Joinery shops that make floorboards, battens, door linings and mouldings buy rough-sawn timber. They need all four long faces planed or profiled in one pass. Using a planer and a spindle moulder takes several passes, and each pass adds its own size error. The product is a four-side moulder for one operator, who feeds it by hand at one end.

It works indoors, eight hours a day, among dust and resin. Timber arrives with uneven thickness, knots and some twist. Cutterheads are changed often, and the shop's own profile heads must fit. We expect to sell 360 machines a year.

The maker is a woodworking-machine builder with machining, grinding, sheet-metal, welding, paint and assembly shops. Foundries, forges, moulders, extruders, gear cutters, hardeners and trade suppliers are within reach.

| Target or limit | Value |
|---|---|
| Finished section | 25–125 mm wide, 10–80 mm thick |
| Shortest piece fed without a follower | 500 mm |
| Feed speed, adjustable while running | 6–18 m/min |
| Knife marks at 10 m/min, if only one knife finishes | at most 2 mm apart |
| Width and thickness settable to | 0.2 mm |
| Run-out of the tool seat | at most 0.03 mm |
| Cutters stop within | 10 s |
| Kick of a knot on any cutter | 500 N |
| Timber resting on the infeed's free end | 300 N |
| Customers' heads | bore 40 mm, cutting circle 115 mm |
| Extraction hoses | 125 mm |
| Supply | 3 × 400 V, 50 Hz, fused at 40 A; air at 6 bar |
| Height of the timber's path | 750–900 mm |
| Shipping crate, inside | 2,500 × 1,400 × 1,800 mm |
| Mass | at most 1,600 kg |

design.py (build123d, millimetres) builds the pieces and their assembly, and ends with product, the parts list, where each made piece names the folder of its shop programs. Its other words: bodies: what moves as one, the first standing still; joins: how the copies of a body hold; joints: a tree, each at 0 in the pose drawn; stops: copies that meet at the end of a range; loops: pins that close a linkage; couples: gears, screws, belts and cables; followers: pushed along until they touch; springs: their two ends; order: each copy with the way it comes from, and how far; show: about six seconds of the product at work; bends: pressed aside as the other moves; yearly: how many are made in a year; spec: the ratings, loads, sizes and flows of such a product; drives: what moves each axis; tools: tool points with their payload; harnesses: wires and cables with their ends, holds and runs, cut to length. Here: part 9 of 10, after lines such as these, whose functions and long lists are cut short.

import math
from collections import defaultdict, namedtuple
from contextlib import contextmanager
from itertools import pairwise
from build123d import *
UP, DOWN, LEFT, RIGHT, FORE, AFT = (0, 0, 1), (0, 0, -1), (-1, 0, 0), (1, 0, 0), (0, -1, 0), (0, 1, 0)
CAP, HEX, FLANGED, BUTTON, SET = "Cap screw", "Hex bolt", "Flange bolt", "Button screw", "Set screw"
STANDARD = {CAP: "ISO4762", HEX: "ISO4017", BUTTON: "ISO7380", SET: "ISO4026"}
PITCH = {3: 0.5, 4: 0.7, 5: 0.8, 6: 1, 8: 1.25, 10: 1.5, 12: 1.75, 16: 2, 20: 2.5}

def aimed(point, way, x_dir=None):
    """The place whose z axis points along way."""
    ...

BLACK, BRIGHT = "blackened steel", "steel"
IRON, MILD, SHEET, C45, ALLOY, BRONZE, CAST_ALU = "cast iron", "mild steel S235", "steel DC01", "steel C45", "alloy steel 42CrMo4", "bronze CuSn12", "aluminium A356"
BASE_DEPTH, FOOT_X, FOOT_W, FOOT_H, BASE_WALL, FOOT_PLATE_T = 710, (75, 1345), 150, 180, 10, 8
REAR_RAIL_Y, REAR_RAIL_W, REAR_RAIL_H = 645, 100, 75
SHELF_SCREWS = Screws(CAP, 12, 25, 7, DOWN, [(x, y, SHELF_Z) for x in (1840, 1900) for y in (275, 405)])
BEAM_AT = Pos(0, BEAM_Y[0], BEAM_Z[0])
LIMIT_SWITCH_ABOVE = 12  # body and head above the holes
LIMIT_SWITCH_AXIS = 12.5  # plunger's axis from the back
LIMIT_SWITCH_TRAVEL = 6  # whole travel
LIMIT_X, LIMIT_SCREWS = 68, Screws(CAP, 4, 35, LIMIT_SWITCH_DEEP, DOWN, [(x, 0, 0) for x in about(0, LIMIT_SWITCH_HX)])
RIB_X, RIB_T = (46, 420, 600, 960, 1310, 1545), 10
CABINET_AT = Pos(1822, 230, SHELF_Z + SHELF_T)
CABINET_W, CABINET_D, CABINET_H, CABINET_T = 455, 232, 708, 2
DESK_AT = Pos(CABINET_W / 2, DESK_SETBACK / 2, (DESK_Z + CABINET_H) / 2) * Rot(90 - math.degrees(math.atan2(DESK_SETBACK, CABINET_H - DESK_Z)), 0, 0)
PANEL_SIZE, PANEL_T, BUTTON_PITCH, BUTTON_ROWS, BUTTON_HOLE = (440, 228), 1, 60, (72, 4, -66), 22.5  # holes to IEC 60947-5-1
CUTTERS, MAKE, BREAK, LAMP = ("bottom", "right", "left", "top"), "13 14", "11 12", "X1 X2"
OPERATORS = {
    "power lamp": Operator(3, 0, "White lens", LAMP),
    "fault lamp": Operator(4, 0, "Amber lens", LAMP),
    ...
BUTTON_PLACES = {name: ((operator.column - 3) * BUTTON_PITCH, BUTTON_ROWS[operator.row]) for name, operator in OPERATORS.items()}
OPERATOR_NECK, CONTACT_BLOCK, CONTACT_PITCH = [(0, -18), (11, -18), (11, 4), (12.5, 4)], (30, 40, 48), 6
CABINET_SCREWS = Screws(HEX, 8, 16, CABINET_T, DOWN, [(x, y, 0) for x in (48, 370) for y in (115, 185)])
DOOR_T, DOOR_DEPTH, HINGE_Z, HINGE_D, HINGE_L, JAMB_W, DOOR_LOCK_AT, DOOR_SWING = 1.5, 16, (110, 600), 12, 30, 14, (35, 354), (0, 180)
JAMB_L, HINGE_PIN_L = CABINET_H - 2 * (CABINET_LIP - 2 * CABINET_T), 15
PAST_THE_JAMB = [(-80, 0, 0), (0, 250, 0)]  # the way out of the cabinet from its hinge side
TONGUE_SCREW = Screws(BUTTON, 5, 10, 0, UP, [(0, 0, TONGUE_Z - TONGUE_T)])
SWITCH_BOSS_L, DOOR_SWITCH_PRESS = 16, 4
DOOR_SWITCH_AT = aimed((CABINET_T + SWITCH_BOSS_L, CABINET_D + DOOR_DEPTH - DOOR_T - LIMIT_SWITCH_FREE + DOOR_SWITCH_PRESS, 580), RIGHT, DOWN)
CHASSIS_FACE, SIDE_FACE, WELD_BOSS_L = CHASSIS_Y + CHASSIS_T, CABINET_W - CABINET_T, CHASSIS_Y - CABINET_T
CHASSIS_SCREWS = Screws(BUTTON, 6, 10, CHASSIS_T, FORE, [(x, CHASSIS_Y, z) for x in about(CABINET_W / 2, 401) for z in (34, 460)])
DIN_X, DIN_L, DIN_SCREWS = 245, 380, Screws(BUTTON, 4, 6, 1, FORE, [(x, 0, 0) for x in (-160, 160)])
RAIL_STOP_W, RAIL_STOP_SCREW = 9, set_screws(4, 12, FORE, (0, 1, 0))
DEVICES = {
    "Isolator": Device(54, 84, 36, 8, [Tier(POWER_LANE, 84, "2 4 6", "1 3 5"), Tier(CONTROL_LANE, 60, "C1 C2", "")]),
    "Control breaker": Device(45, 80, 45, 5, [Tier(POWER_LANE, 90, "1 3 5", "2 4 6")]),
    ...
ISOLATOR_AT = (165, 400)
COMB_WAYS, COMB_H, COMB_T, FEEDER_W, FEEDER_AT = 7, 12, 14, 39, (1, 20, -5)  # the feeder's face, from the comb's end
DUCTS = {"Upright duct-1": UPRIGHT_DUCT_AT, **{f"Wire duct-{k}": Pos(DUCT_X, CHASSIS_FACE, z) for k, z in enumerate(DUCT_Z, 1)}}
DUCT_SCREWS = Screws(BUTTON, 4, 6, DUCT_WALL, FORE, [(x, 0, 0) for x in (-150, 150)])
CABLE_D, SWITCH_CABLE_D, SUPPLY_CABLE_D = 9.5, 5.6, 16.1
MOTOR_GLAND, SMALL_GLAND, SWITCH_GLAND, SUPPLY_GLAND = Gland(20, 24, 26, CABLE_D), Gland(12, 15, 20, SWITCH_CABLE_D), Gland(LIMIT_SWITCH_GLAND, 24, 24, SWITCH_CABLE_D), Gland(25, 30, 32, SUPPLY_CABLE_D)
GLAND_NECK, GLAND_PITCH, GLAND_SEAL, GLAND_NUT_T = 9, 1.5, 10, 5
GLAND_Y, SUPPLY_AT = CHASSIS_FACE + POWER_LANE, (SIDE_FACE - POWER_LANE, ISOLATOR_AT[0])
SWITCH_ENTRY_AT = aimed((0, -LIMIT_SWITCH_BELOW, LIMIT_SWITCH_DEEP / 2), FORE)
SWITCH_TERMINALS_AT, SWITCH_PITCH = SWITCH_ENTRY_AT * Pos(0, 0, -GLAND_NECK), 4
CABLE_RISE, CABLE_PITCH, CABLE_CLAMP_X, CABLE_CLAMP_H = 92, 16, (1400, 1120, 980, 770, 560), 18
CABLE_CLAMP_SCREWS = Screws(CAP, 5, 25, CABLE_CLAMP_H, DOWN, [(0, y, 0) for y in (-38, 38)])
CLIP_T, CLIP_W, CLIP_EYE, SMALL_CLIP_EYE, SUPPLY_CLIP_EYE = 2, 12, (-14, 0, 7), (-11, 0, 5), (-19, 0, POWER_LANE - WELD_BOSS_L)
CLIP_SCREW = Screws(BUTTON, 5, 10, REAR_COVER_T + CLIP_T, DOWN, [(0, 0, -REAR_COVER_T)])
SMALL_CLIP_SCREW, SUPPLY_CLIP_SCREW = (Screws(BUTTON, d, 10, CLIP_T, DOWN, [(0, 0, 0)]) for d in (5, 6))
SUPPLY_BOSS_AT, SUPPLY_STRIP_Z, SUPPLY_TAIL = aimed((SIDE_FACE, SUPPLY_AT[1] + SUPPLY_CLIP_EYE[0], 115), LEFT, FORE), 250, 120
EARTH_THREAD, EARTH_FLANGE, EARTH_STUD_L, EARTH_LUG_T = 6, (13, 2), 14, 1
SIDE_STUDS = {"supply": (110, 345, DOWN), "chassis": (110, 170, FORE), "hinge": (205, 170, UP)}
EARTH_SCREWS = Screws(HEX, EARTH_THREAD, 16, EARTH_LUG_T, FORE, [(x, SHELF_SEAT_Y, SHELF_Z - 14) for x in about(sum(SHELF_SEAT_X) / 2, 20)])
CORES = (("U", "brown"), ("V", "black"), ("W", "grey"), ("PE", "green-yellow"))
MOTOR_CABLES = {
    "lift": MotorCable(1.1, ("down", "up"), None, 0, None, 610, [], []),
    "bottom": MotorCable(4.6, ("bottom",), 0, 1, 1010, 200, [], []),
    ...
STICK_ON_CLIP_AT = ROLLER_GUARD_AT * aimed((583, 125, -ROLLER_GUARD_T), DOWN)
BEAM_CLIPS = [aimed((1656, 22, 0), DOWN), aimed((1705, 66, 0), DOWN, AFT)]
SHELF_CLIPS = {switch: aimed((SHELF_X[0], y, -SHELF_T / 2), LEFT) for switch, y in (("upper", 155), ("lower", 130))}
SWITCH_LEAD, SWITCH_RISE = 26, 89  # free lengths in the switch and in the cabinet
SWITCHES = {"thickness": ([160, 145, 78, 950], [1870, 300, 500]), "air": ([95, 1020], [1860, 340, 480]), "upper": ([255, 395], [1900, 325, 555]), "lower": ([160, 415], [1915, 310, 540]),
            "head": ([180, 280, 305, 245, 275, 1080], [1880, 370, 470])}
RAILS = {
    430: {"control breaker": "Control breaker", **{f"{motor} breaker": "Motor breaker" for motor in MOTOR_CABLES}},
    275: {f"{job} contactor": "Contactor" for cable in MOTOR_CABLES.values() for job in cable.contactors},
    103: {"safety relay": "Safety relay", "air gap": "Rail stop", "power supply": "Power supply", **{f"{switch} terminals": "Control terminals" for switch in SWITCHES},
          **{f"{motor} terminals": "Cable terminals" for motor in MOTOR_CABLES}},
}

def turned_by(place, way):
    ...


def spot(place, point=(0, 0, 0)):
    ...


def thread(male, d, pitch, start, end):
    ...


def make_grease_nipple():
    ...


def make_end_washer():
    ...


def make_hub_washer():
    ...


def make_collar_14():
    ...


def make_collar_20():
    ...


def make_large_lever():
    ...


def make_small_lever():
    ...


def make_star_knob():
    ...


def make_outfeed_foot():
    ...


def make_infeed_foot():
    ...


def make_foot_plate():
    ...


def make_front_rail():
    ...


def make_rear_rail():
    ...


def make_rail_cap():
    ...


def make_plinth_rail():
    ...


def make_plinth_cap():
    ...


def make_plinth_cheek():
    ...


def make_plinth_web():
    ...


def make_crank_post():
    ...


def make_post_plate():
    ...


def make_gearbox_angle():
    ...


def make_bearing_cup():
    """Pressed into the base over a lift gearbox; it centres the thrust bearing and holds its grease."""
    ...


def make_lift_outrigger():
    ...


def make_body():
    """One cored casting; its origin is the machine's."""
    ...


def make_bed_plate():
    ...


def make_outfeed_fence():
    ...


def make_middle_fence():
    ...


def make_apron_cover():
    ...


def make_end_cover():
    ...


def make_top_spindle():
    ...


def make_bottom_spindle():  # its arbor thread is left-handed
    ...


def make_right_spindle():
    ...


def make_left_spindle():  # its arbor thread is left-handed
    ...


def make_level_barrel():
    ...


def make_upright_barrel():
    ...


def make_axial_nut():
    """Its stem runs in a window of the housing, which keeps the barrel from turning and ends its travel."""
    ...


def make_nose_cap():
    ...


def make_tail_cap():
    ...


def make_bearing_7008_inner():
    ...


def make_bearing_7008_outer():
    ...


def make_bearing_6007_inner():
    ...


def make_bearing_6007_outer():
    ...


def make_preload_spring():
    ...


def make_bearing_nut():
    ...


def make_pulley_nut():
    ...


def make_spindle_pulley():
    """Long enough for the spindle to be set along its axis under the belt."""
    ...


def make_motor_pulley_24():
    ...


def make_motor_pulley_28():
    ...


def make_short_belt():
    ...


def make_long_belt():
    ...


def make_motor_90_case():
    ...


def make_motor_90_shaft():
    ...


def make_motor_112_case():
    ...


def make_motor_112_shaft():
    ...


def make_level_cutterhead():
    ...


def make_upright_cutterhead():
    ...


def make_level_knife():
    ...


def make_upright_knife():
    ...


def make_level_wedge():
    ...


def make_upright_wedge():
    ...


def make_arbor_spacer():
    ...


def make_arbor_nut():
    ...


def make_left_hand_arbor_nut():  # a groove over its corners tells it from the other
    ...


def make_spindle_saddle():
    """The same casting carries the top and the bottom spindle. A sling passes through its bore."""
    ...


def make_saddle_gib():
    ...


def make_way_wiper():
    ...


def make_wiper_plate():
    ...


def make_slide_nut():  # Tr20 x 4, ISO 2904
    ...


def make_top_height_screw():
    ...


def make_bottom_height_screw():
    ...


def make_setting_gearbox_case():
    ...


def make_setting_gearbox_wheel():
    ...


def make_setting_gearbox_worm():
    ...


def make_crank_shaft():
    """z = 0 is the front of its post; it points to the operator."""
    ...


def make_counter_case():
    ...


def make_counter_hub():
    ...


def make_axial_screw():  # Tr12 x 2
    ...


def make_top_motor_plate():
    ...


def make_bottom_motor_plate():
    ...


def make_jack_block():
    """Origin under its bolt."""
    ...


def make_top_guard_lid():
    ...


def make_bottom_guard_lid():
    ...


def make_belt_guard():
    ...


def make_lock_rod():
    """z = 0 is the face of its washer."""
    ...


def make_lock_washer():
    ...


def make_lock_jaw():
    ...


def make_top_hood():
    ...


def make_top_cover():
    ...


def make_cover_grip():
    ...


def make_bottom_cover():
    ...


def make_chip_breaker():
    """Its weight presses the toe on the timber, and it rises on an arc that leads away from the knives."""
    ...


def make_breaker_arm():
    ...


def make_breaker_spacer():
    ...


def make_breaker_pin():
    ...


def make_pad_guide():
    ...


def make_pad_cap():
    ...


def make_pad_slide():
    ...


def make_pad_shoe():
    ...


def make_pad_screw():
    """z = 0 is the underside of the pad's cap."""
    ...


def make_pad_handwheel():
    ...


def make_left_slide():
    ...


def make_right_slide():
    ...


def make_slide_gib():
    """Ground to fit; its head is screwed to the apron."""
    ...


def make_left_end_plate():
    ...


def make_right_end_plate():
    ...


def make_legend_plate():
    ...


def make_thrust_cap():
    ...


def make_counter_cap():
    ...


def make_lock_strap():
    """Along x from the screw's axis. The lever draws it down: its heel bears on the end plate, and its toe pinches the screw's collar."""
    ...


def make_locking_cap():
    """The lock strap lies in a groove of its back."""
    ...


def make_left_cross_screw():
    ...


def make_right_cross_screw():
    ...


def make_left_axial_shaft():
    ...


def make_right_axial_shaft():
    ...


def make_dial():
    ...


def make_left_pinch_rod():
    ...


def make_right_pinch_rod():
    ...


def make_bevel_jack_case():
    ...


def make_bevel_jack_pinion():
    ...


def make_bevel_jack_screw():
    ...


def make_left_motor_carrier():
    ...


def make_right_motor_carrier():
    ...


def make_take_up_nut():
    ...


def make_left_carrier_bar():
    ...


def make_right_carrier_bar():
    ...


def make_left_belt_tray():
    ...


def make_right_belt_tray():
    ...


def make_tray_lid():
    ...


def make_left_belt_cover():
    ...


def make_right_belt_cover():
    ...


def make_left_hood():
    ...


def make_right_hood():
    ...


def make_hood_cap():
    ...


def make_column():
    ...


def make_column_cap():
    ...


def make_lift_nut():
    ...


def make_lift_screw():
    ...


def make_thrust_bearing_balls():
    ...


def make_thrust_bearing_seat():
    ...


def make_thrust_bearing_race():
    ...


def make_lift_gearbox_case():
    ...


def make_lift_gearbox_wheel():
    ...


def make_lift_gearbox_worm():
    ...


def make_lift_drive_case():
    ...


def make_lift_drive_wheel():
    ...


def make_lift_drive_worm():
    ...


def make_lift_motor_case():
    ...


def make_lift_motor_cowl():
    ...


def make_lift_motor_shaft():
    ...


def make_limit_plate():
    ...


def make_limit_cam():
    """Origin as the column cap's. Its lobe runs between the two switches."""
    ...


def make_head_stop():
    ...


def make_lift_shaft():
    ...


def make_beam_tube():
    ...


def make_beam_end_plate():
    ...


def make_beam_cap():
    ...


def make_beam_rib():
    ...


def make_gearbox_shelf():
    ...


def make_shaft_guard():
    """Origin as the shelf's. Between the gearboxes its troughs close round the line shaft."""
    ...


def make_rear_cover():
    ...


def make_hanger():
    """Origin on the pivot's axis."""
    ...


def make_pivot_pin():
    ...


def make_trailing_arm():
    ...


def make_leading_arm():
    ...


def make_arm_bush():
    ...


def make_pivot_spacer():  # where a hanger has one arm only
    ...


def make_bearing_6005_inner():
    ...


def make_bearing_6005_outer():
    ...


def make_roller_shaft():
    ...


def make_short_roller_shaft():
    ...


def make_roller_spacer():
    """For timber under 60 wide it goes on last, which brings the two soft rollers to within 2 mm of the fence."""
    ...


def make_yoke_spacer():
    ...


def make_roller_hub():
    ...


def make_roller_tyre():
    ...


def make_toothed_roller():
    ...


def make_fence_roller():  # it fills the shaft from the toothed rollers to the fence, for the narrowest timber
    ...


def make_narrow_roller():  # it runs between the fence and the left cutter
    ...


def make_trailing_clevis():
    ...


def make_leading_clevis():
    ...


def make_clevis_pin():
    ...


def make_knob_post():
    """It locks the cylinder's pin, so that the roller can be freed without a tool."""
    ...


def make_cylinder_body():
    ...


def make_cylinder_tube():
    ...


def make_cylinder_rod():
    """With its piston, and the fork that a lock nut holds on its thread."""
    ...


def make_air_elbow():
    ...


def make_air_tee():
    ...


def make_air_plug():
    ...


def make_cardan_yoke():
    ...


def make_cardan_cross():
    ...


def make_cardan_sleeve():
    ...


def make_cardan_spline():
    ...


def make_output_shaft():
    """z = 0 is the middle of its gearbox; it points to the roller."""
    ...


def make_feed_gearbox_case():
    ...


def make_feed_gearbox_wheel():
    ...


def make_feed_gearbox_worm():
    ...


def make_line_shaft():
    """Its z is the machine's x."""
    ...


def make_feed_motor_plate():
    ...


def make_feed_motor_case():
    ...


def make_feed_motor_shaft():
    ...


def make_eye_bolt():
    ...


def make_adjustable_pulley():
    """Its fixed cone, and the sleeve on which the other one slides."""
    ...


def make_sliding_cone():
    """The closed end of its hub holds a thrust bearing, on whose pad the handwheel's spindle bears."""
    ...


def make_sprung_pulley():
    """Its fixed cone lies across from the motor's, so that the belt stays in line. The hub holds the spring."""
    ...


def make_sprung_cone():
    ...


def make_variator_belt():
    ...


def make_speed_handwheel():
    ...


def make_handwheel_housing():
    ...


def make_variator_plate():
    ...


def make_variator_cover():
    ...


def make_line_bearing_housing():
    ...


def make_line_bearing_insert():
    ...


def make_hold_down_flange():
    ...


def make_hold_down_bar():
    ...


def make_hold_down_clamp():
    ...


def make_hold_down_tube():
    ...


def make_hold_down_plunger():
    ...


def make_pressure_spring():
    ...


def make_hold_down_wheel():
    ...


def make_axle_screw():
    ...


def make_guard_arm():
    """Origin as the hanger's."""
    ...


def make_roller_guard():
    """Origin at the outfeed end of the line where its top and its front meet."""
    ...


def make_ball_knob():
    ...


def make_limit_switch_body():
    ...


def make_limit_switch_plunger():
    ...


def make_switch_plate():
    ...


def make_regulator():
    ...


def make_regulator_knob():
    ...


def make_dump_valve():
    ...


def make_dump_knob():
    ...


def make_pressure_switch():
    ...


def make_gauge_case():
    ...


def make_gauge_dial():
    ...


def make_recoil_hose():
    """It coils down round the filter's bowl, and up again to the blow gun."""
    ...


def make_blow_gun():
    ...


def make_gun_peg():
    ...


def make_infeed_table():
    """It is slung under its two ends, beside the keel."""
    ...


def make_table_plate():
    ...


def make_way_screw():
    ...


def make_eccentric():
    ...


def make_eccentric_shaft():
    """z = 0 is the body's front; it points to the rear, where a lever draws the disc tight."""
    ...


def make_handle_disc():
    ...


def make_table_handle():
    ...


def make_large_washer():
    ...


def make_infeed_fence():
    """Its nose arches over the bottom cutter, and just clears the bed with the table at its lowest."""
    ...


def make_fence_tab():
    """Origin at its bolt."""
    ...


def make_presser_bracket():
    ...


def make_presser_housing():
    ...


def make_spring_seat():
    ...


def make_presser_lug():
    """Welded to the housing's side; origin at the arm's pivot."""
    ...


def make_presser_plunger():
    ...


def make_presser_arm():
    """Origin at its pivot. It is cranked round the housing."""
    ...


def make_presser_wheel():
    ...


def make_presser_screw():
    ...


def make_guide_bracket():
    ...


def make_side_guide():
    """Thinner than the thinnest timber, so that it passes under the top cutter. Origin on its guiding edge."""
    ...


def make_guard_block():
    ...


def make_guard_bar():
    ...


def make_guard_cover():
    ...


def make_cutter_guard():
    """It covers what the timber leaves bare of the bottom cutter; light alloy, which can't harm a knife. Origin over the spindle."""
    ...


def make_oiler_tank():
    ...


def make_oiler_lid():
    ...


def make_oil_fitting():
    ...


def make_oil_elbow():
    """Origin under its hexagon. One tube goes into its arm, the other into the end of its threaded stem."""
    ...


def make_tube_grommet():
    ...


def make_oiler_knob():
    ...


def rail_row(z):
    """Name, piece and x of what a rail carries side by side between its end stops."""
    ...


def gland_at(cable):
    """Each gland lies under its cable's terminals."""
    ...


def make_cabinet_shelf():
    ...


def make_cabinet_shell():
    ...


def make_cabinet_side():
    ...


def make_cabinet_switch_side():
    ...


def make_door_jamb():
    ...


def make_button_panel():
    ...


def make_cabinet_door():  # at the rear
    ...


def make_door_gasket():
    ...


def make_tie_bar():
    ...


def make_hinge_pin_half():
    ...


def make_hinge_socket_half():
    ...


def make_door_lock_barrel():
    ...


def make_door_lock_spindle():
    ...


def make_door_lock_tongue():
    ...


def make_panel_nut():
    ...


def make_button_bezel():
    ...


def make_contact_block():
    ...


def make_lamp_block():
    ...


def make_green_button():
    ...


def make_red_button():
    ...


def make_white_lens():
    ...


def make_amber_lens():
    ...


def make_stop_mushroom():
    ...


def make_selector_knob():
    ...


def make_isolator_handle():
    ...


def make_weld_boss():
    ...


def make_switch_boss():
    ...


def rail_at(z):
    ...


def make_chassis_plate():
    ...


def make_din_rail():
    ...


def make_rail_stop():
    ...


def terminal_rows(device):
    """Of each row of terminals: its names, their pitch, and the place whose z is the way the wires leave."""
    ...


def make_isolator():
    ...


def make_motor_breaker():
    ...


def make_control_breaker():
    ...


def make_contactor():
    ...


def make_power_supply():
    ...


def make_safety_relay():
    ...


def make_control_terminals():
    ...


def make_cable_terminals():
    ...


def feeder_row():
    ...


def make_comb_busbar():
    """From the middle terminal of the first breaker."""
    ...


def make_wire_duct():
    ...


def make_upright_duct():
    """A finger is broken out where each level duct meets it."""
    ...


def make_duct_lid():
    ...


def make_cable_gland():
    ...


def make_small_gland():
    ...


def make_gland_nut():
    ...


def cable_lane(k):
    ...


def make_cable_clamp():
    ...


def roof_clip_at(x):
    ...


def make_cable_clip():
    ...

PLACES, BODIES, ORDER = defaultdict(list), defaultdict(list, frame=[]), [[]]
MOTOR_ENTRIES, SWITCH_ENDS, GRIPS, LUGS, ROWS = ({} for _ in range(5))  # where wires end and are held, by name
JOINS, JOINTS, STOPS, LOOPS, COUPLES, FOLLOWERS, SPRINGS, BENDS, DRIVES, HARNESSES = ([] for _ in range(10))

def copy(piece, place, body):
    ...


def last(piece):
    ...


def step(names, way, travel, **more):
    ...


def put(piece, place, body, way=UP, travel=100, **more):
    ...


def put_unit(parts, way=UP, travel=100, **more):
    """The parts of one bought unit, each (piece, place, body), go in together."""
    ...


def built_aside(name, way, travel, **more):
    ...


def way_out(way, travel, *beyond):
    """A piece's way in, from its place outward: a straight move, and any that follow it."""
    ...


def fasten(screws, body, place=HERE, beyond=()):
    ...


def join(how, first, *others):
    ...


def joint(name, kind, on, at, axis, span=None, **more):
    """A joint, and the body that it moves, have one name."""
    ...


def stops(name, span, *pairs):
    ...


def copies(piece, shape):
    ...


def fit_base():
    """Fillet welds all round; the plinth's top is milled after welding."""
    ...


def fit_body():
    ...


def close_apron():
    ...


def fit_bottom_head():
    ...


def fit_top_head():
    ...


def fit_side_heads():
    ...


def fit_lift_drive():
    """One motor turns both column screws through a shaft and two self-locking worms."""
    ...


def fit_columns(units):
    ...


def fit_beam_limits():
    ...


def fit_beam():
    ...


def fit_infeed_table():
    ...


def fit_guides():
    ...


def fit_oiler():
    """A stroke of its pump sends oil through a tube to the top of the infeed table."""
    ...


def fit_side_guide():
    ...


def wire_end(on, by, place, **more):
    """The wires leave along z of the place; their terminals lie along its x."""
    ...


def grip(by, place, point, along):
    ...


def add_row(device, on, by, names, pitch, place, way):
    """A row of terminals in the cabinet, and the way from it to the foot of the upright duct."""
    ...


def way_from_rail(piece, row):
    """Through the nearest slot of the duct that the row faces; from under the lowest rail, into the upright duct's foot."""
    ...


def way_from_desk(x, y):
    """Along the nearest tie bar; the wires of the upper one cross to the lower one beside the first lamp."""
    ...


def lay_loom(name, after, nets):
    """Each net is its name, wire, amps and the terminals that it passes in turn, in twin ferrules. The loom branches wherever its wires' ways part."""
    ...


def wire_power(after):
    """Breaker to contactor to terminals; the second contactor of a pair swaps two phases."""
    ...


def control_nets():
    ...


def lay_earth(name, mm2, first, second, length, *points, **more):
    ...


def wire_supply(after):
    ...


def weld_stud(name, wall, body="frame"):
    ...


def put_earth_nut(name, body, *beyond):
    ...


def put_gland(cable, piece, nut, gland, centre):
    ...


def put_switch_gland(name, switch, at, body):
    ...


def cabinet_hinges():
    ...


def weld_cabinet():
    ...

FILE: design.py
def fit_chassis():
    at = CABINET_AT
    put("Chassis plate", at, "frame")
    for z in RAILS:
        put("DIN rail", at * rail_at(z), "frame", AFT)
        fasten(DIN_SCREWS, "frame", at * rail_at(z))
        for name, piece, x in rail_row(z):
            place = Pos(x, CHASSIS_FACE, z)
            device = put(piece, at * place, "frame", RIGHT, DIN_L)
            if piece == "Rail stop":
                fasten(RAIL_STOP_SCREW, "frame", at * place)
                continue
            rows = terminal_rows(DEVICES[piece])
            if name.endswith("terminals"):
                names, pitch, row = rows.pop()
                add_row(name.replace("terminals", "cable"), device, "ferrule", names, pitch, place * row, [])
            for names, pitch, row in rows:
                add_row(name, device, "ferrule", names, pitch, place * row, way_from_rail(piece, place * row))
    comb_at = Pos(ROWS["control breaker.3"].way[0])
    comb = join("press", put("Comb busbar", at * comb_at, "frame", UP, 30), *[ROWS[f"{name}.1"].end["on"] for name in RAILS[max(RAILS)]])
    add_row("comb", comb, "ferrule", ["L1", "L2", "L3"], FEEDER_W / 3, comb_at * feeder_row(), [])
    for name, place in DUCTS.items():
        put(name.rpartition("-")[0], at * place, "frame", AFT, 150)
        screws = fasten(DUCT_SCREWS, "frame", at * place)
    wire_power(screws[-1])


def fit_operators():
    desk = CABINET_AT * DESK_AT
    outward, inward = turned_by(desk, UP), turned_by(desk, DOWN)
    put("Button panel", desk, "frame", outward)
    step([copy("Button bezel", desk * Pos(*place, PANEL_T), "frame") for place in BUTTON_PLACES.values()], outward, 30)
    step([copy(OPERATORS[name].head, desk * Pos(*place, PANEL_T), "frame") for name, place in BUTTON_PLACES.items()], outward, 30)
    blocks = step([copy("Lamp block" if OPERATORS[name].terminals == LAMP else "Contact block", desk * Pos(*place, -CABINET_T), "frame") for name, place in BUTTON_PLACES.items()], inward, 30)
    for (name, place), contacts in zip(BUTTON_PLACES.items(), blocks):
        add_row(name, contacts, "spring", OPERATORS[name].terminals.split(), CONTACT_PITCH, DESK_AT * aimed((*place, -CABINET_T - CONTACT_BLOCK[2]), DOWN), way_from_desk(*place))


def fit_main_switch():
    """The door switch trips it as the door opens."""
    at, place = CABINET_AT, Pos(SIDE_FACE, *ISOLATOR_AT) * Rot(0, 0, 90)
    put("Isolator handle", at * aimed((CABINET_W, *ISOLATOR_AT), RIGHT), "frame", RIGHT)
    isolator = put("Isolator", at * place, "frame", LEFT, 30)
    for names, pitch, row in terminal_rows(DEVICES["Isolator"]):
        add_row("main switch", isolator, "ferrule", names, pitch, place * row, way_from_desk(*BUTTON_PLACES["feed stop"]))
    switch_at = at * DOOR_SWITCH_AT
    with built_aside("door switch unit", AFT, 150):
        switch, plunger = put_unit([("Limit switch body", switch_at, "frame"), ("Limit switch plunger", switch_at * Pos(0, -DOOR_SWITCH_PRESS, 0), "door switch")], AFT)
        put_switch_gland("door", switch, switch_at, "frame")
    fasten(LIMIT_SCREWS, "frame", switch_at)
    mouth = tuple(spot(DOOR_SWITCH_AT * SWITCH_ENTRY_AT, (0, 0, SWITCH_GLAND.height + 12)))
    add_row("door switch", switch, "screw", BREAK.split(), SWITCH_PITCH, DOOR_SWITCH_AT * SWITCH_TERMINALS_AT, [mouth, *way_from_desk(*BUTTON_PLACES["bottom stop"])])
    joint("door switch", "slide", "frame", spot(switch_at, (0, LIMIT_SWITCH_ABOVE, LIMIT_SWITCH_AXIS)), AFT, (DOOR_SWITCH_PRESS - LIMIT_SWITCH_TRAVEL, DOOR_SWITCH_PRESS))
    FOLLOWERS.append({"joint": "door switch", "between": [plunger, "Cabinet door-1"], "toward": 1})


def fit_cabinet():
    at = CABINET_AT
    put("Cabinet shelf", at, "frame", AFT, 250)
    fasten(SHELF_SCREWS, "frame")
    with built_aside("cabinet", UP, 600):
        weld_cabinet()
        for cable in MOTOR_CABLES:
            put_gland(cable, "Cable gland", "Gland nut", MOTOR_GLAND, gland_at(cable))
        for cable in SWITCHES:
            put_gland(cable, "Small gland", "Small gland nut", SMALL_GLAND, gland_at(cable))
        put_gland("supply", "Supply gland", "Supply gland nut", SUPPLY_GLAND, SUPPLY_AT)
        with built_aside("chassis", AFT, 260):
            fit_chassis()
        fasten(CHASSIS_SCREWS, "frame", at)
        fit_operators()
        fit_main_switch()
        lay_loom("Control wires", last("Switch gland"), control_nets())
    fasten(CABINET_SCREWS, "frame", at, [(0, 0, 22), (0, 300, 0)])
    clip_at = at * SUPPLY_BOSS_AT * Pos(0, 0, WELD_BOSS_L)
    GRIPS["supply clip"] = grip(put("Supply clip", clip_at, "frame", **way_out(LEFT, 15, *PAST_THE_JAMB)), clip_at, SUPPLY_CLIP_EYE, AFT)
    wire_supply(fasten(SUPPLY_CLIP_SCREW, "frame", clip_at, PAST_THE_JAMB)[0])
    for name in SIDE_STUDS:
        put_earth_nut(name, "frame", *PAST_THE_JAMB)
    for name, place in DUCTS.items():
        join("snap", put("Duct lid", at * place, "frame", **way_out(AFT, 25, (0, 0, -20), (0, 250, 0))), name)


def fit_cabinet_door():
    at, hinges = CABINET_AT * Pos(0, CABINET_D, 0), cabinet_hinges()
    lock = at * aimed((DOOR_LOCK_AT[0], DOOR_DEPTH, DOOR_LOCK_AT[1]), AFT)
    with built_aside("door unit", UP, 0, path=[[0, 0, HINGE_PIN_L + 1], [10.5, 0, 0], [0, 100, 0]]):
        door = put("Cabinet door", at, "door")
        for hinge in hinges:
            join("weld", put("Hinge socket half", hinge, "door", RIGHT), door)
        weld_stud("door", door, "door")
        join("glue", put("Door gasket", at, "door", FORE), door)
        put_unit([("Door lock barrel", lock, "door"), ("Door lock spindle", lock, "door lock")], AFT)
        put("Panel nut", lock * Pos(0, 0, -DOOR_T - 4), "door", FORE)
        tongue = put("Door lock tongue", lock, "door lock", FORE)
        fasten(TONGUE_SCREW, "door lock", lock)
        put_earth_nut("door", "door")
    lay_earth("Door", 6, LUGS["hinge"], LUGS["door"], 245, after=last("Supply clip"))
    joint("door", "hinge", "frame", spot(hinges[0]), DOWN, DOOR_SWING, after={"door lock": 90}, lifts_off=True)
    joint("door lock", "hinge", "door", spot(lock), AFT, (0, 90), holds_by=[tongue, "Door jamb-1"])
    stops("door", DOOR_SWING, (door, "Cabinet side-1"), (last("Hinge socket half"), "Cabinet switch side-1"))


def fit_motor_cables():
    """Each runs from its terminals through a gland; those of the spindles lie in clamps along the rear rail."""
    clamps = []
    for x in CABLE_CLAMP_X:
        at = Pos(x, REAR_RAIL_Y, FOOT_H + REAR_RAIL_H)
        clamps.append((put("Cable clamp", at, "frame", AFT, 300), at))
        fasten(CABLE_CLAMP_SCREWS, "frame", at, [(0, 300, 0)])
    clip_at = BEAM_AT * roof_clip_at(RIB_X[-1])
    clip = put("Cable clip", clip_at, "beam")
    fasten(CLIP_SCREW, "beam", clip_at)
    for name, cable in MOTOR_CABLES.items():
        motor, entry = MOTOR_ENTRIES[name]
        holds, run = {"gland": GRIPS[f"{name} gland"]}, ["terminals", CABLE_RISE, "gland"]
        for n, (clamp, at) in enumerate(clamps[:cable.clamps]):
            holds[f"c{n}"] = grip(clamp, at, cable_lane(cable.lane), LEFT)
            run += [CABLE_CLAMP_X[n - 1] - CABLE_CLAMP_X[n] + 1, f"c{n}"] if n else [cable.drop, *cable.drop_by, "c0"]
        if name == "feed":
            holds["clip"] = grip(clip, clip_at, CLIP_EYE, FORE)
            run += [cable.drop, *cable.drop_by, "clip"]
        ends = {"terminals": ROWS[f"{name} cable.PE"].end, "motor": {"on": motor, "by": "lead", "at": spot(entry), "out": list(turned_by(entry, UP))}}
        cores = [["PE" if core == "PE" else f"{name} {core}", core, str(n), colour, 0 if core == "PE" else cable.amps] for n, (core, colour) in enumerate(CORES, 1)]
        HARNESSES.append({"name": f"{name.capitalize()} motor cable", "ends": ends, "holds": holds, "runs": [[*run, cable.tail, *cable.tail_by, "motor"]],
                          "cables": [{"kind": "4x1.5 flex cable 600 V", "d": CABLE_D, "from": "terminals", "to": "motor", "cores": cores}]})


def put_small_clip(at, body):
    clip = put("Small clip", at, body, turned_by(at, UP), 30)
    fasten(SMALL_CLIP_SCREW, body, at)
    return grip(clip, at, SMALL_CLIP_EYE, AFT)


def fit_switch_cables():
    """The thickness, air and head switches ride on the beam: their cables hang in loops from its end."""
    stuck = join("glue", put("Stick-on clip", STICK_ON_CLIP_AT, "beam", RIGHT, 60), "Roller guard-1")
    clips = {"thickness": [grip(stuck, STICK_ON_CLIP_AT, (0, 0, SMALL_CLIP_EYE[2]), AFT), *[put_small_clip(BEAM_AT * place, "beam") for place in BEAM_CLIPS]],
             "air": GRIPS["air clips"], "head": GRIPS["head clips"],
             **{name: [put_small_clip(CABINET_AT * place, "frame")] for name, place in SHELF_CLIPS.items()}}
    net_at = {terminal: net for net, _, _, *terminals in control_nets() for terminal in terminals}
    for name, (lengths, loop) in SWITCHES.items():
        entry = {"entry": GRIPS[f"{name} entry"]} if f"{name} entry" in GRIPS else {}
        holds = {**entry, **{f"clip {k}": clip for k, clip in enumerate(clips[name], 1)}}
        run = [*[item for pair in zip(["switch", *holds], [SWITCH_LEAD] * len(entry) + lengths) for item in pair], loop, "gland", SWITCH_RISE, "terminals"]
        cores = [[net_at[f"{name} terminals.{pin}"], pin, pin, colour, 0.3] for pin, colour in (("1", "brown"), ("2", "black"))]
        HARNESSES.append({"name": f"{name.capitalize()} switch cable", "ends": {"switch": SWITCH_ENDS[name], "terminals": ROWS[f"{name} cable.1"].end},
                          "holds": {**holds, "gland": GRIPS[f"{name} gland"]}, "runs": [run],
                          "cables": [{"kind": "2x0.75 flex cable", "d": SWITCH_CABLE_D, "from": "switch", "to": "terminals", "cores": cores}]})


def fit_earthing():
    """Cabinet and beam are bonded to the body, at the end of the cabinet's seat."""
    to_beam, to_cabinet = (wire_end("Body-1", f"ring M{EARTH_THREAD}", aimed(place, way, AFT)) for place, way in zip(EARTH_SCREWS.places, (LEFT, RIGHT)))
    lay_earth("Body", 10, LUGS["floor"], to_cabinet, 130, after="@door unit")
    lay_earth("Beam", 6, to_beam, LUGS["beam"], 560, after="@door unit")
    fasten(EARTH_SCREWS, "frame")
    put_earth_nut("floor", "frame")
    put_earth_nut("beam", "beam")


def fit_machine():
    fit_base()
    lift_units = fit_lift_drive()
    fit_body()
    fit_bottom_head()
    fit_side_heads()
    close_apron()
    fit_side_guide()
    fit_top_head()
    fit_infeed_table()
    fit_guides()
    fit_oiler()
    fit_columns(lift_units)
    fit_beam_limits()
    fit_beam()
    fit_cabinet()
    fit_cabinet_door()
    fit_earthing()
    fit_motor_cables()
    fit_switch_cables()


def made(folder, material, finish, **more):
    return {"folder": folder, "material": material, "finish": finish, **more}


def bought(name, material, finish, grams, **more):
    return {"bought": name, "material": material, "finish": finish, "grams": grams, **more}


def bought_gland(gland, grams):
    return bought(f"cable gland M{gland.thread} x {GLAND_PITCH} for a {gland.cable} mm cable", "PA6", "black plastic", grams, threads=[thread(True, gland.thread, GLAND_PITCH, 0, -GLAND_NECK)])


def bought_gland_nut(gland, grams):
    return bought(f"lock nut M{gland.thread} x {GLAND_PITCH}", "PA6", "black plastic", grams, threads=[thread(False, gland.thread, GLAND_PITCH, 0, GLAND_NUT_T)])


def standard_parts():
    """Screws, nuts, washers, dowels and keys, by the sizes in their names."""
    standards, parts = {**STANDARD, "Nut": "ISO4032", "Washer": "ISO7089", "Dowel": "ISO2338"}, {}
    for piece in PLACES:
        kind, _, size = piece.rpartition(" ")
        if form := {"Key": "A", "Square key": "B"}.get(kind):
            parts[piece] = {"bought": f"parallel key DIN6885 {form} {size.replace('x', ' x ')}, steel C45", "material": C45, "finish": BRIGHT}
        elif kind == FLANGED:
            d, length = map(int, size[1:].split("x"))
            parts[piece] = {"bought": f"hexagon flange bolt DIN6921 {size}, 8.8", "material": "steel", "finish": BRIGHT, "threads": [thread(True, d, PITCH[d], -length, 0)]}
        elif kind in standards:
            parts[piece] = {"bought": f"{standards[kind]} {size}"}
    return parts


fit_machine()

if __name__ == "__main__":
    assembly = Compound(children=[
        *copies("End washer", make_end_washer()),  # End washer
        *copies("Hub washer", make_hub_washer()),  # Hub washer
        *copies("Collar 14", make_collar_14()),  # Collar 14
        *copies("Collar 20", make_collar_20()),  # Collar 20
        *copies("Large lever", make_large_lever()),  # Large lever
        *copies("Small lever", make_small_lever()),  # Small lever
        *copies("Star knob", make_star_knob()),  # Star knob
        *copies("Grease nipple", make_grease_nipple()),  # Grease nipple
        *copies("Outfeed foot", make_outfeed_foot()),  # Outfeed foot
        *copies("Infeed foot", make_infeed_foot()),  # Infeed foot
        *copies("Foot plate", make_foot_plate()),  # Foot plate
        *copies("Front rail", make_front_rail()),  # Front rail
        *copies("Rear rail", make_rear_rail()),  # Rear rail
        *copies("Rail cap", make_rail_cap()),  # Rail cap
        *copies("Plinth rail", make_plinth_rail()),  # Plinth rail
        *copies("Plinth cap", make_plinth_cap()),  # Plinth cap
        *copies("Plinth cheek", make_plinth_cheek()),  # Plinth cheek
        *copies("Plinth web", make_plinth_web()),  # Plinth web
        *copies("Crank post", make_crank_post()),  # Crank post
        *copies("Post plate", make_post_plate()),  # Post plate
        *copies("Gearbox angle", make_gearbox_angle()),  # Gearbox angle
        *copies("Lift outrigger", make_lift_outrigger()),  # Lift outrigger
        *copies("Bearing cup", make_bearing_cup()),  # Bearing cup
        *copies("Body", make_body()),  # Body
        *copies("Bed plate", make_bed_plate()),  # Bed plate
        *copies("Outfeed fence", make_outfeed_fence()),  # Outfeed fence
        *copies("Middle fence", make_middle_fence()),  # Middle fence
        *copies("Apron cover", make_apron_cover()),  # Apron cover
        *copies("End cover", make_end_cover()),  # End cover
        *copies("Top spindle", make_top_spindle()),  # Top spindle
        *copies("Bottom spindle", make_bottom_spindle()),  # Bottom spindle
        *copies("Right spindle", make_right_spindle()),  # Right spindle
        *copies("Left spindle", make_left_spindle()),  # Left spindle
        *copies("Level barrel", make_level_barrel()),  # Level barrel
        *copies("Upright barrel", make_upright_barrel()),  # Upright barrel
        *copies("Axial nut", make_axial_nut()),  # Axial nut
        *copies("Nose cap", make_nose_cap()),  # Nose cap
        *copies("Tail cap", make_tail_cap()),  # Tail cap
        *copies("Bearing 7008 inner", make_bearing_7008_inner()),  # Bearing 7008 inner
        *copies("Bearing 7008 outer", make_bearing_7008_outer()),  # Bearing 7008 outer
        *copies("Bearing 6007 inner", make_bearing_6007_inner()),  # Bearing 6007 inner
        *copies("Bearing 6007 outer", make_bearing_6007_outer()),  # Bearing 6007 outer
        *copies("Preload spring", make_preload_spring()),  # Preload spring
        *copies("Bearing nut", make_bearing_nut()),  # Bearing nut
        *copies("Pulley nut", make_pulley_nut()),  # Pulley nut
        *copies("Spindle pulley", make_spindle_pulley()),  # Spindle pulley
        *copies("Motor pulley 24", make_motor_pulley_24()),  # Motor pulley 24
        *copies("Motor pulley 28", make_motor_pulley_28()),  # Motor pulley 28
        *copies("Short belt", make_short_belt()),  # Short belt
        *copies("Long belt", make_long_belt()),  # Long belt
        *copies("Motor 90 case", make_motor_90_case()),  # Motor 90 case
        *copies("Motor 90 shaft", make_motor_90_shaft()),  # Motor 90 shaft
        *copies("Motor 112 case", make_motor_112_case()),  # Motor 112 case
        *copies("Motor 112 shaft", make_motor_112_shaft()),  # Motor 112 shaft
        *copies("Level cutterhead", make_level_cutterhead()),  # Level cutterhead
        *copies("Upright cutterhead", make_upright_cutterhead()),  # Upright cutterhead
        *copies("Level knife", make_level_knife()),  # Level knife
        *copies("Upright knife", make_upright_knife()),  # Upright knife
        *copies("Level wedge", make_level_wedge()),  # Level wedge
        *copies("Upright wedge", make_upright_wedge()),  # Upright wedge
        *copies("Arbor spacer", make_arbor_spacer()),  # Arbor spacer
        *copies("Arbor nut", make_arbor_nut()),  # Arbor nut
        *copies("Left hand arbor nut", make_left_hand_arbor_nut()),  # Left hand arbor nut
        *copies("Spindle saddle", make_spindle_saddle()),  # Spindle saddle
        *copies("Saddle gib", make_saddle_gib()),  # Saddle gib
        *copies("Way wiper", make_way_wiper()),  # Way wiper
        *copies("Wiper plate", make_wiper_plate()),  # Wiper plate
        *copies("Slide nut", make_slide_nut()),  # Slide nut
        *copies("Top height screw", make_top_height_screw()),  # Top height screw

        *copies("Bottom height screw", make_bottom_height_screw()),  # Bottom height screw
        *copies("Setting gearbox case", make_setting_gearbox_case()),  # Setting gearbox case
        *copies("Setting gearbox wheel", make_setting_gearbox_wheel()),  # Setting gearbox wheel
        *copies("Setting gearbox worm", make_setting_gearbox_worm()),  # Setting gearbox worm
        *copies("Crank shaft", make_crank_shaft()),  # Crank shaft
        *copies("Counter case", make_counter_case()),  # Counter case
        *copies("Counter hub", make_counter_hub()),  # Counter hub
        *copies("Axial screw", make_axial_screw()),  # Axial screw
        *copies("Top motor plate", make_top_motor_plate()),  # Top motor plate
        *copies("Bottom motor plate", make_bottom_motor_plate()),  # Bottom motor plate
        *copies("Jack block", make_jack_block()),  # Jack block
        *copies("Belt guard", make_belt_guard()),  # Belt guard
        *copies("Top guard lid", make_top_guard_lid()),  # Top guard lid
        *copies("Bottom guard lid", make_bottom_guard_lid()),  # Bottom guard lid
        *copies("Lock rod", make_lock_rod()),  # Lock rod
        *copies("Lock washer", make_lock_washer()),  # Lock washer
        *copies("Lock jaw", make_lock_jaw()),  # Lock jaw
        *copies("Top hood", make_top_hood()),  # Top hood
        *copies("Top cover", make_top_cover()),  # Top cover
        *copies("Cover grip", make_cover_grip()),  # Cover grip
        *copies("Bottom cover", make_bottom_cover()),  # Bottom cover
        *copies("Chip breaker", make_chip_breaker()),  # Chip breaker
        *copies("Breaker arm", make_breaker_arm()),  # Breaker arm
        *copies("Breaker spacer", make_breaker_spacer()),  # Breaker spacer
        *copies("Breaker pin", make_breaker_pin()),  # Breaker pin
        *copies("Pad guide", make_pad_guide()),  # Pad guide
        *copies("Pad cap", make_pad_cap()),  # Pad cap
        *copies("Pad slide", make_pad_slide()),  # Pad slide
        *copies("Pad shoe", make_pad_shoe()),  # Pad shoe
        *copies("Pad screw", make_pad_screw()),  # Pad screw
        *copies("Pad handwheel", make_pad_handwheel()),  # Pad handwheel
        *copies("Left slide", make_left_slide()),  # Left slide
        *copies("Right slide", make_right_slide()),  # Right slide
        *copies("Slide gib", make_slide_gib()),  # Slide gib
        *copies("Left end plate", make_left_end_plate()),  # Left end plate
        *copies("Right end plate", make_right_end_plate()),  # Right end plate
        *copies("Legend plate", make_legend_plate()),  # Legend plate
        *copies("Thrust cap", make_thrust_cap()),  # Thrust cap
        *copies("Counter cap", make_counter_cap()),  # Counter cap
        *copies("Locking cap", make_locking_cap()),  # Locking cap
        *copies("Lock strap", make_lock_strap()),  # Lock strap
        *copies("Left cross screw", make_left_cross_screw()),  # Left cross screw
        *copies("Right cross screw", make_right_cross_screw()),  # Right cross screw
        *copies("Left axial shaft", make_left_axial_shaft()),  # Left axial shaft
        *copies("Right axial shaft", make_right_axial_shaft()),  # Right axial shaft
        *copies("Dial", make_dial()),  # Dial
        *copies("Left pinch rod", make_left_pinch_rod()),  # Left pinch rod
        *copies("Right pinch rod", make_right_pinch_rod()),  # Right pinch rod
        *copies("Bevel jack case", make_bevel_jack_case()),  # Bevel jack case
        *copies("Bevel jack pinion", make_bevel_jack_pinion()),  # Bevel jack pinion
        *copies("Bevel jack screw", make_bevel_jack_screw()),  # Bevel jack screw
        *copies("Left motor carrier", make_left_motor_carrier()),  # Left motor carrier
        *copies("Right motor carrier", make_right_motor_carrier()),  # Right motor carrier
        *copies("Left carrier bar", make_left_carrier_bar()),  # Left carrier bar
        *copies("Right carrier bar", make_right_carrier_bar()),  # Right carrier bar
        *copies("Take-up nut", make_take_up_nut()),  # Take-up nut
        *copies("Left belt tray", make_left_belt_tray()),  # Left belt tray
        *copies("Right belt tray", make_right_belt_tray()),  # Right belt tray
        *copies("Tray lid", make_tray_lid()),  # Tray lid
        *copies("Left belt cover", make_left_belt_cover()),  # Left belt cover
        *copies("Right belt cover", make_right_belt_cover()),  # Right belt cover
        *copies("Left hood", make_left_hood()),  # Left hood
        *copies("Right hood", make_right_hood()),  # Right hood
        *copies("Hood cap", make_hood_cap()),  # Hood cap
        *copies("Column", make_column()),  # Column
        *copies("Column cap", make_column_cap()),  # Column cap
        *copies("Lift nut", make_lift_nut()),  # Lift nut
        *copies("Lift screw", make_lift_screw()),  # Lift screw
        *copies("Thrust bearing balls", make_thrust_bearing_balls()),  # Thrust bearing balls
        *copies("Thrust bearing seat", make_thrust_bearing_seat()),  # Thrust bearing seat
        *copies("Thrust bearing race", make_thrust_bearing_race()),  # Thrust bearing race
        *copies("Lift gearbox case", make_lift_gearbox_case()),  # Lift gearbox case
        *copies("Lift gearbox wheel", make_lift_gearbox_wheel()),  # Lift gearbox wheel
        *copies("Lift gearbox worm", make_lift_gearbox_worm()),  # Lift gearbox worm
        *copies("Lift drive case", make_lift_drive_case()),  # Lift drive case
        *copies("Lift drive wheel", make_lift_drive_wheel()),  # Lift drive wheel
        *copies("Lift drive worm", make_lift_drive_worm()),  # Lift drive worm
        *copies("Lift motor case", make_lift_motor_case()),  # Lift motor case
        *copies("Lift motor cowl", make_lift_motor_cowl()),  # Lift motor cowl
        *copies("Lift motor shaft", make_lift_motor_shaft()),  # Lift motor shaft
        *copies("Lift shaft", make_lift_shaft()),  # Lift shaft
        *copies("Limit plate", make_limit_plate()),  # Limit plate
        *copies("Limit cam", make_limit_cam()),  # Limit cam
        *copies("Head stop", make_head_stop()),  # Head stop
        *copies("Beam tube", make_beam_tube()),  # Beam tube
        *copies("Beam end plate", make_beam_end_plate()),  # Beam end plate
        *copies("Beam cap", make_beam_cap()),  # Beam cap
        *copies("Beam rib", make_beam_rib()),  # Beam rib
        *copies("Gearbox shelf", make_gearbox_shelf()),  # Gearbox shelf
        *copies("Rear cover", make_rear_cover()),  # Rear cover
        *copies("Shaft guard", make_shaft_guard()),  # Shaft guard
        *copies("Hanger", make_hanger()),  # Hanger
        *copies("Pivot pin", make_pivot_pin()),  # Pivot pin
        *copies("Trailing arm", make_trailing_arm()),  # Trailing arm
        *copies("Leading arm", make_leading_arm()),  # Leading arm
        *copies("Arm bush", make_arm_bush()),  # Arm bush
        *copies("Pivot spacer", make_pivot_spacer()),  # Pivot spacer
        *copies("Bearing 6005 inner", make_bearing_6005_inner()),  # Bearing 6005 inner
        *copies("Bearing 6005 outer", make_bearing_6005_outer()),  # Bearing 6005 outer
        *copies("Roller shaft", make_roller_shaft()),  # Roller shaft
        *copies("Short roller shaft", make_short_roller_shaft()),  # Short roller shaft
        *copies("Roller spacer", make_roller_spacer()),  # Roller spacer
        *copies("Yoke spacer", make_yoke_spacer()),  # Yoke spacer
        *copies("Roller hub", make_roller_hub()),  # Roller hub
        *copies("Roller tyre", make_roller_tyre()),  # Roller tyre
        *copies("Toothed roller", make_toothed_roller()),  # Toothed roller
        *copies("Fence roller", make_fence_roller()),  # Fence roller
        *copies("Narrow roller", make_narrow_roller()),  # Narrow roller
        *copies("Trailing clevis", make_trailing_clevis()),  # Trailing clevis
        *copies("Leading clevis", make_leading_clevis()),  # Leading clevis
        *copies("Clevis pin", make_clevis_pin()),  # Clevis pin
        *copies("Knob post", make_knob_post()),  # Knob post
        *copies("Cylinder body", make_cylinder_body()),  # Cylinder body
        *copies("Cylinder tube", make_cylinder_tube()),  # Cylinder tube
        *copies("Cylinder rod", make_cylinder_rod()),  # Cylinder rod
        *copies("Air elbow", make_air_elbow()),  # Air elbow
        *copies("Air tee", make_air_tee()),  # Air tee
        *copies("Air plug", make_air_plug()),  # Air plug
        *copies("Cardan yoke", make_cardan_yoke()),  # Cardan yoke
        *copies("Cardan cross", make_cardan_cross()),  # Cardan cross
        *copies("Cardan sleeve", make_cardan_sleeve()),  # Cardan sleeve
        *copies("Cardan spline", make_cardan_spline()),  # Cardan spline
        *copies("Output shaft", make_output_shaft()),  # Output shaft
        *copies("Feed gearbox case", make_feed_gearbox_case()),  # Feed gearbox case
        *copies("Feed gearbox wheel", make_feed_gearbox_wheel()),  # Feed gearbox wheel
        *copies("Feed gearbox worm", make_feed_gearbox_worm()),  # Feed gearbox worm
        *copies("Line shaft", make_line_shaft()),  # Line shaft
        *copies("Feed motor plate", make_feed_motor_plate()),  # Feed motor plate
        *copies("Feed motor case", make_feed_motor_case()),  # Feed motor case
        *copies("Feed motor shaft", make_feed_motor_shaft()),  # Feed motor shaft
        *copies("Eye bolt", make_eye_bolt()),  # Eye bolt
        *copies("Adjustable pulley", make_adjustable_pulley()),  # Adjustable pulley
        *copies("Sliding cone", make_sliding_cone()),  # Sliding cone
        *copies("Sprung pulley", make_sprung_pulley()),  # Sprung pulley
        *copies("Sprung cone", make_sprung_cone()),  # Sprung cone
        *copies("Variator belt", make_variator_belt()),  # Variator belt
        *copies("Speed handwheel", make_speed_handwheel()),  # Speed handwheel
        *copies("Handwheel housing", make_handwheel_housing()),  # Handwheel housing
        *copies("Variator plate", make_variator_plate()),  # Variator plate
        *copies("Variator cover", make_variator_cover()),  # Variator cover
        *copies("Line bearing housing", make_line_bearing_housing()),  # Line bearing housing
        *copies("Line bearing insert", make_line_bearing_insert()),  # Line bearing insert
        *copies("Hold-down bar", make_hold_down_bar()),  # Hold-down bar
        *copies("Hold-down flange", make_hold_down_flange()),  # Hold-down flange
        *copies("Hold-down clamp", make_hold_down_clamp()),  # Hold-down clamp
        *copies("Hold-down tube", make_hold_down_tube()),  # Hold-down tube
        *copies("Hold-down plunger", make_hold_down_plunger()),  # Hold-down plunger
        *copies("Pressure spring", make_pressure_spring()),  # Pressure spring
        *copies("Hold-down wheel", make_hold_down_wheel()),  # Hold-down wheel
        *copies("Axle screw", make_axle_screw()),  # Axle screw
        *copies("Guard arm", make_guard_arm()),  # Guard arm
        *copies("Roller guard", make_roller_guard()),  # Roller guard
        *copies("Ball knob", make_ball_knob()),  # Ball knob
        *copies("Limit switch body", make_limit_switch_body()),  # Limit switch body
        *copies("Limit switch plunger", make_limit_switch_plunger()),  # Limit switch plunger
        *copies("Switch plate", make_switch_plate()),  # Switch plate
        *copies("Regulator", make_regulator()),  # Regulator
        *copies("Regulator knob", make_regulator_knob()),  # Regulator knob
        *copies("Dump valve", make_dump_valve()),  # Dump valve
        *copies("Dump knob", make_dump_knob()),  # Dump knob
        *copies("Pressure switch", make_pressure_switch()),  # Pressure switch
        *copies("Gauge case", make_gauge_case()),  # Gauge case
        *copies("Gauge dial", make_gauge_dial()),  # Gauge dial
        *copies("Recoil hose", make_recoil_hose()),  # Recoil hose
        *copies("Blow gun", make_blow_gun()),  # Blow gun
        *copies("Gun peg", make_gun_peg()),  # Gun peg
        *copies("Infeed table", make_infeed_table()),  # Infeed table
        *copies("Table plate", make_table_plate()),  # Table plate
        *copies("Way screw", make_way_screw()),  # Way screw
        *copies("Eccentric", make_eccentric()),  # Eccentric
        *copies("Eccentric shaft", make_eccentric_shaft()),  # Eccentric shaft
        *copies("Handle disc", make_handle_disc()),  # Handle disc
        *copies("Table handle", make_table_handle()),  # Table handle
        *copies("Large washer", make_large_washer()),  # Large washer
        *copies("Infeed fence", make_infeed_fence()),  # Infeed fence
        *copies("Fence tab", make_fence_tab()),  # Fence tab
        *copies("Presser bracket", make_presser_bracket()),  # Presser bracket
        *copies("Presser housing", make_presser_housing()),  # Presser housing
        *copies("Presser lug", make_presser_lug()),  # Presser lug
        *copies("Spring seat", make_spring_seat()),  # Spring seat
        *copies("Presser plunger", make_presser_plunger()),  # Presser plunger
        *copies("Presser arm", make_presser_arm()),  # Presser arm
        *copies("Presser wheel", make_presser_wheel()),  # Presser wheel
        *copies("Presser screw", make_presser_screw()),  # Presser screw
        *copies("Guide bracket", make_guide_bracket()),  # Guide bracket
        *copies("Side guide", make_side_guide()),  # Side guide
        *copies("Guard block", make_guard_block()),  # Guard block
        *copies("Guard bar", make_guard_bar()),  # Guard bar
        *copies("Cutter guard", make_cutter_guard()),  # Cutter guard
        *copies("Guard cover", make_guard_cover()),  # Guard cover
        *copies("Oiler tank", make_oiler_tank()),  # Oiler tank
        *copies("Oiler lid", make_oiler_lid()),  # Oiler lid
        *copies("Oiler knob", make_oiler_knob()),  # Oiler knob
        *copies("Oil fitting", make_oil_fitting()),  # Oil fitting
        *copies("Oil elbow", make_oil_elbow()),  # Oil elbow
        *copies("Tube grommet", make_tube_grommet()),  # Tube grommet
        *copies("Cabinet shelf", make_cabinet_shelf()),  # Cabinet shelf
        *copies("Cabinet shell", make_cabinet_shell()),  # Cabinet shell
        *copies("Cabinet side", make_cabinet_side()),  # Cabinet side
        *copies("Cabinet switch side", make_cabinet_switch_side()),  # Cabinet switch side
        *copies("Door jamb", make_door_jamb()),  # Door jamb
        *copies("Button panel", make_button_panel()),  # Button panel
        *copies("Cabinet door", make_cabinet_door()),  # Cabinet door
        *copies("Hinge pin half", make_hinge_pin_half()),  # Hinge pin half
        *copies("Hinge socket half", make_hinge_socket_half()),  # Hinge socket half
        *copies("Door lock barrel", make_door_lock_barrel()),  # Door lock barrel
        *copies("Door lock spindle", make_door_lock_spindle()),  # Door lock spindle
        *copies("Door lock tongue", make_door_lock_tongue()),  # Door lock tongue
        *copies("Panel nut", make_panel_nut()),  # Panel nut
        *copies("Button bezel", make_button_bezel()),  # Button bezel
        *copies("Contact block", make_contact_block()),  # Contact block
        *copies("Lamp block", make_lamp_block()),  # Lamp block
        *copies("Green button", make_green_button()),  # Green button
        *copies("Red button", make_red_button()),  # Red button
        *copies("White lens", make_white_lens()),  # White lens
        *copies("Amber lens", make_amber_lens()),  # Amber lens
        *copies("Stop mushroom", make_stop_mushroom()),  # Stop mushroom
        *copies("Selector knob", make_selector_knob()),  # Selector knob
        *copies("Isolator handle", make_isolator_handle()),  # Isolator handle
        *copies("Isolator", make_isolator()),  # Isolator
        *copies("Weld boss", make_weld_boss()),  # Weld boss
        *copies("Chassis plate", make_chassis_plate()),  # Chassis plate
        *copies("DIN rail", make_din_rail()),  # DIN rail
        *copies("Rail stop", make_rail_stop()),  # Rail stop
        *copies("Motor breaker", make_motor_breaker()),  # Motor breaker
        *copies("Control breaker", make_control_breaker()),  # Control breaker
        *copies("Contactor", make_contactor()),  # Contactor
        *copies("Power supply", make_power_supply()),  # Power supply
        *copies("Safety relay", make_safety_relay()),  # Safety relay
        *copies("Control terminals", make_control_terminals()),  # Control terminals
        *copies("Cable terminals", make_cable_terminals()),  # Cable terminals
        *copies("Cable gland", make_cable_gland()),  # Cable gland
        *copies("Gland nut", make_gland_nut()),  # Gland nut
        *copies("Cable clamp", make_cable_clamp()),  # Cable clamp
        *copies("Cable clip", make_cable_clip()),  # Cable clip
        *copies("Door gasket", make_door_gasket()),  # Door gasket
        *copies("Tie bar", make_tie_bar()),  # Tie bar
        *copies("Switch boss", make_switch_boss()),  # Switch boss
        *copies("Comb busbar", make_comb_busbar()),  # Comb busbar
        *copies("Wire duct", make_wire_duct()),  # Wire duct
        *copies("Upright duct", make_upright_duct()),  # Upright duct
        *copies("Duct lid", make_duct_lid()),  # Duct lid
        *copies("Small gland", make_small_gland()),  # Small gland
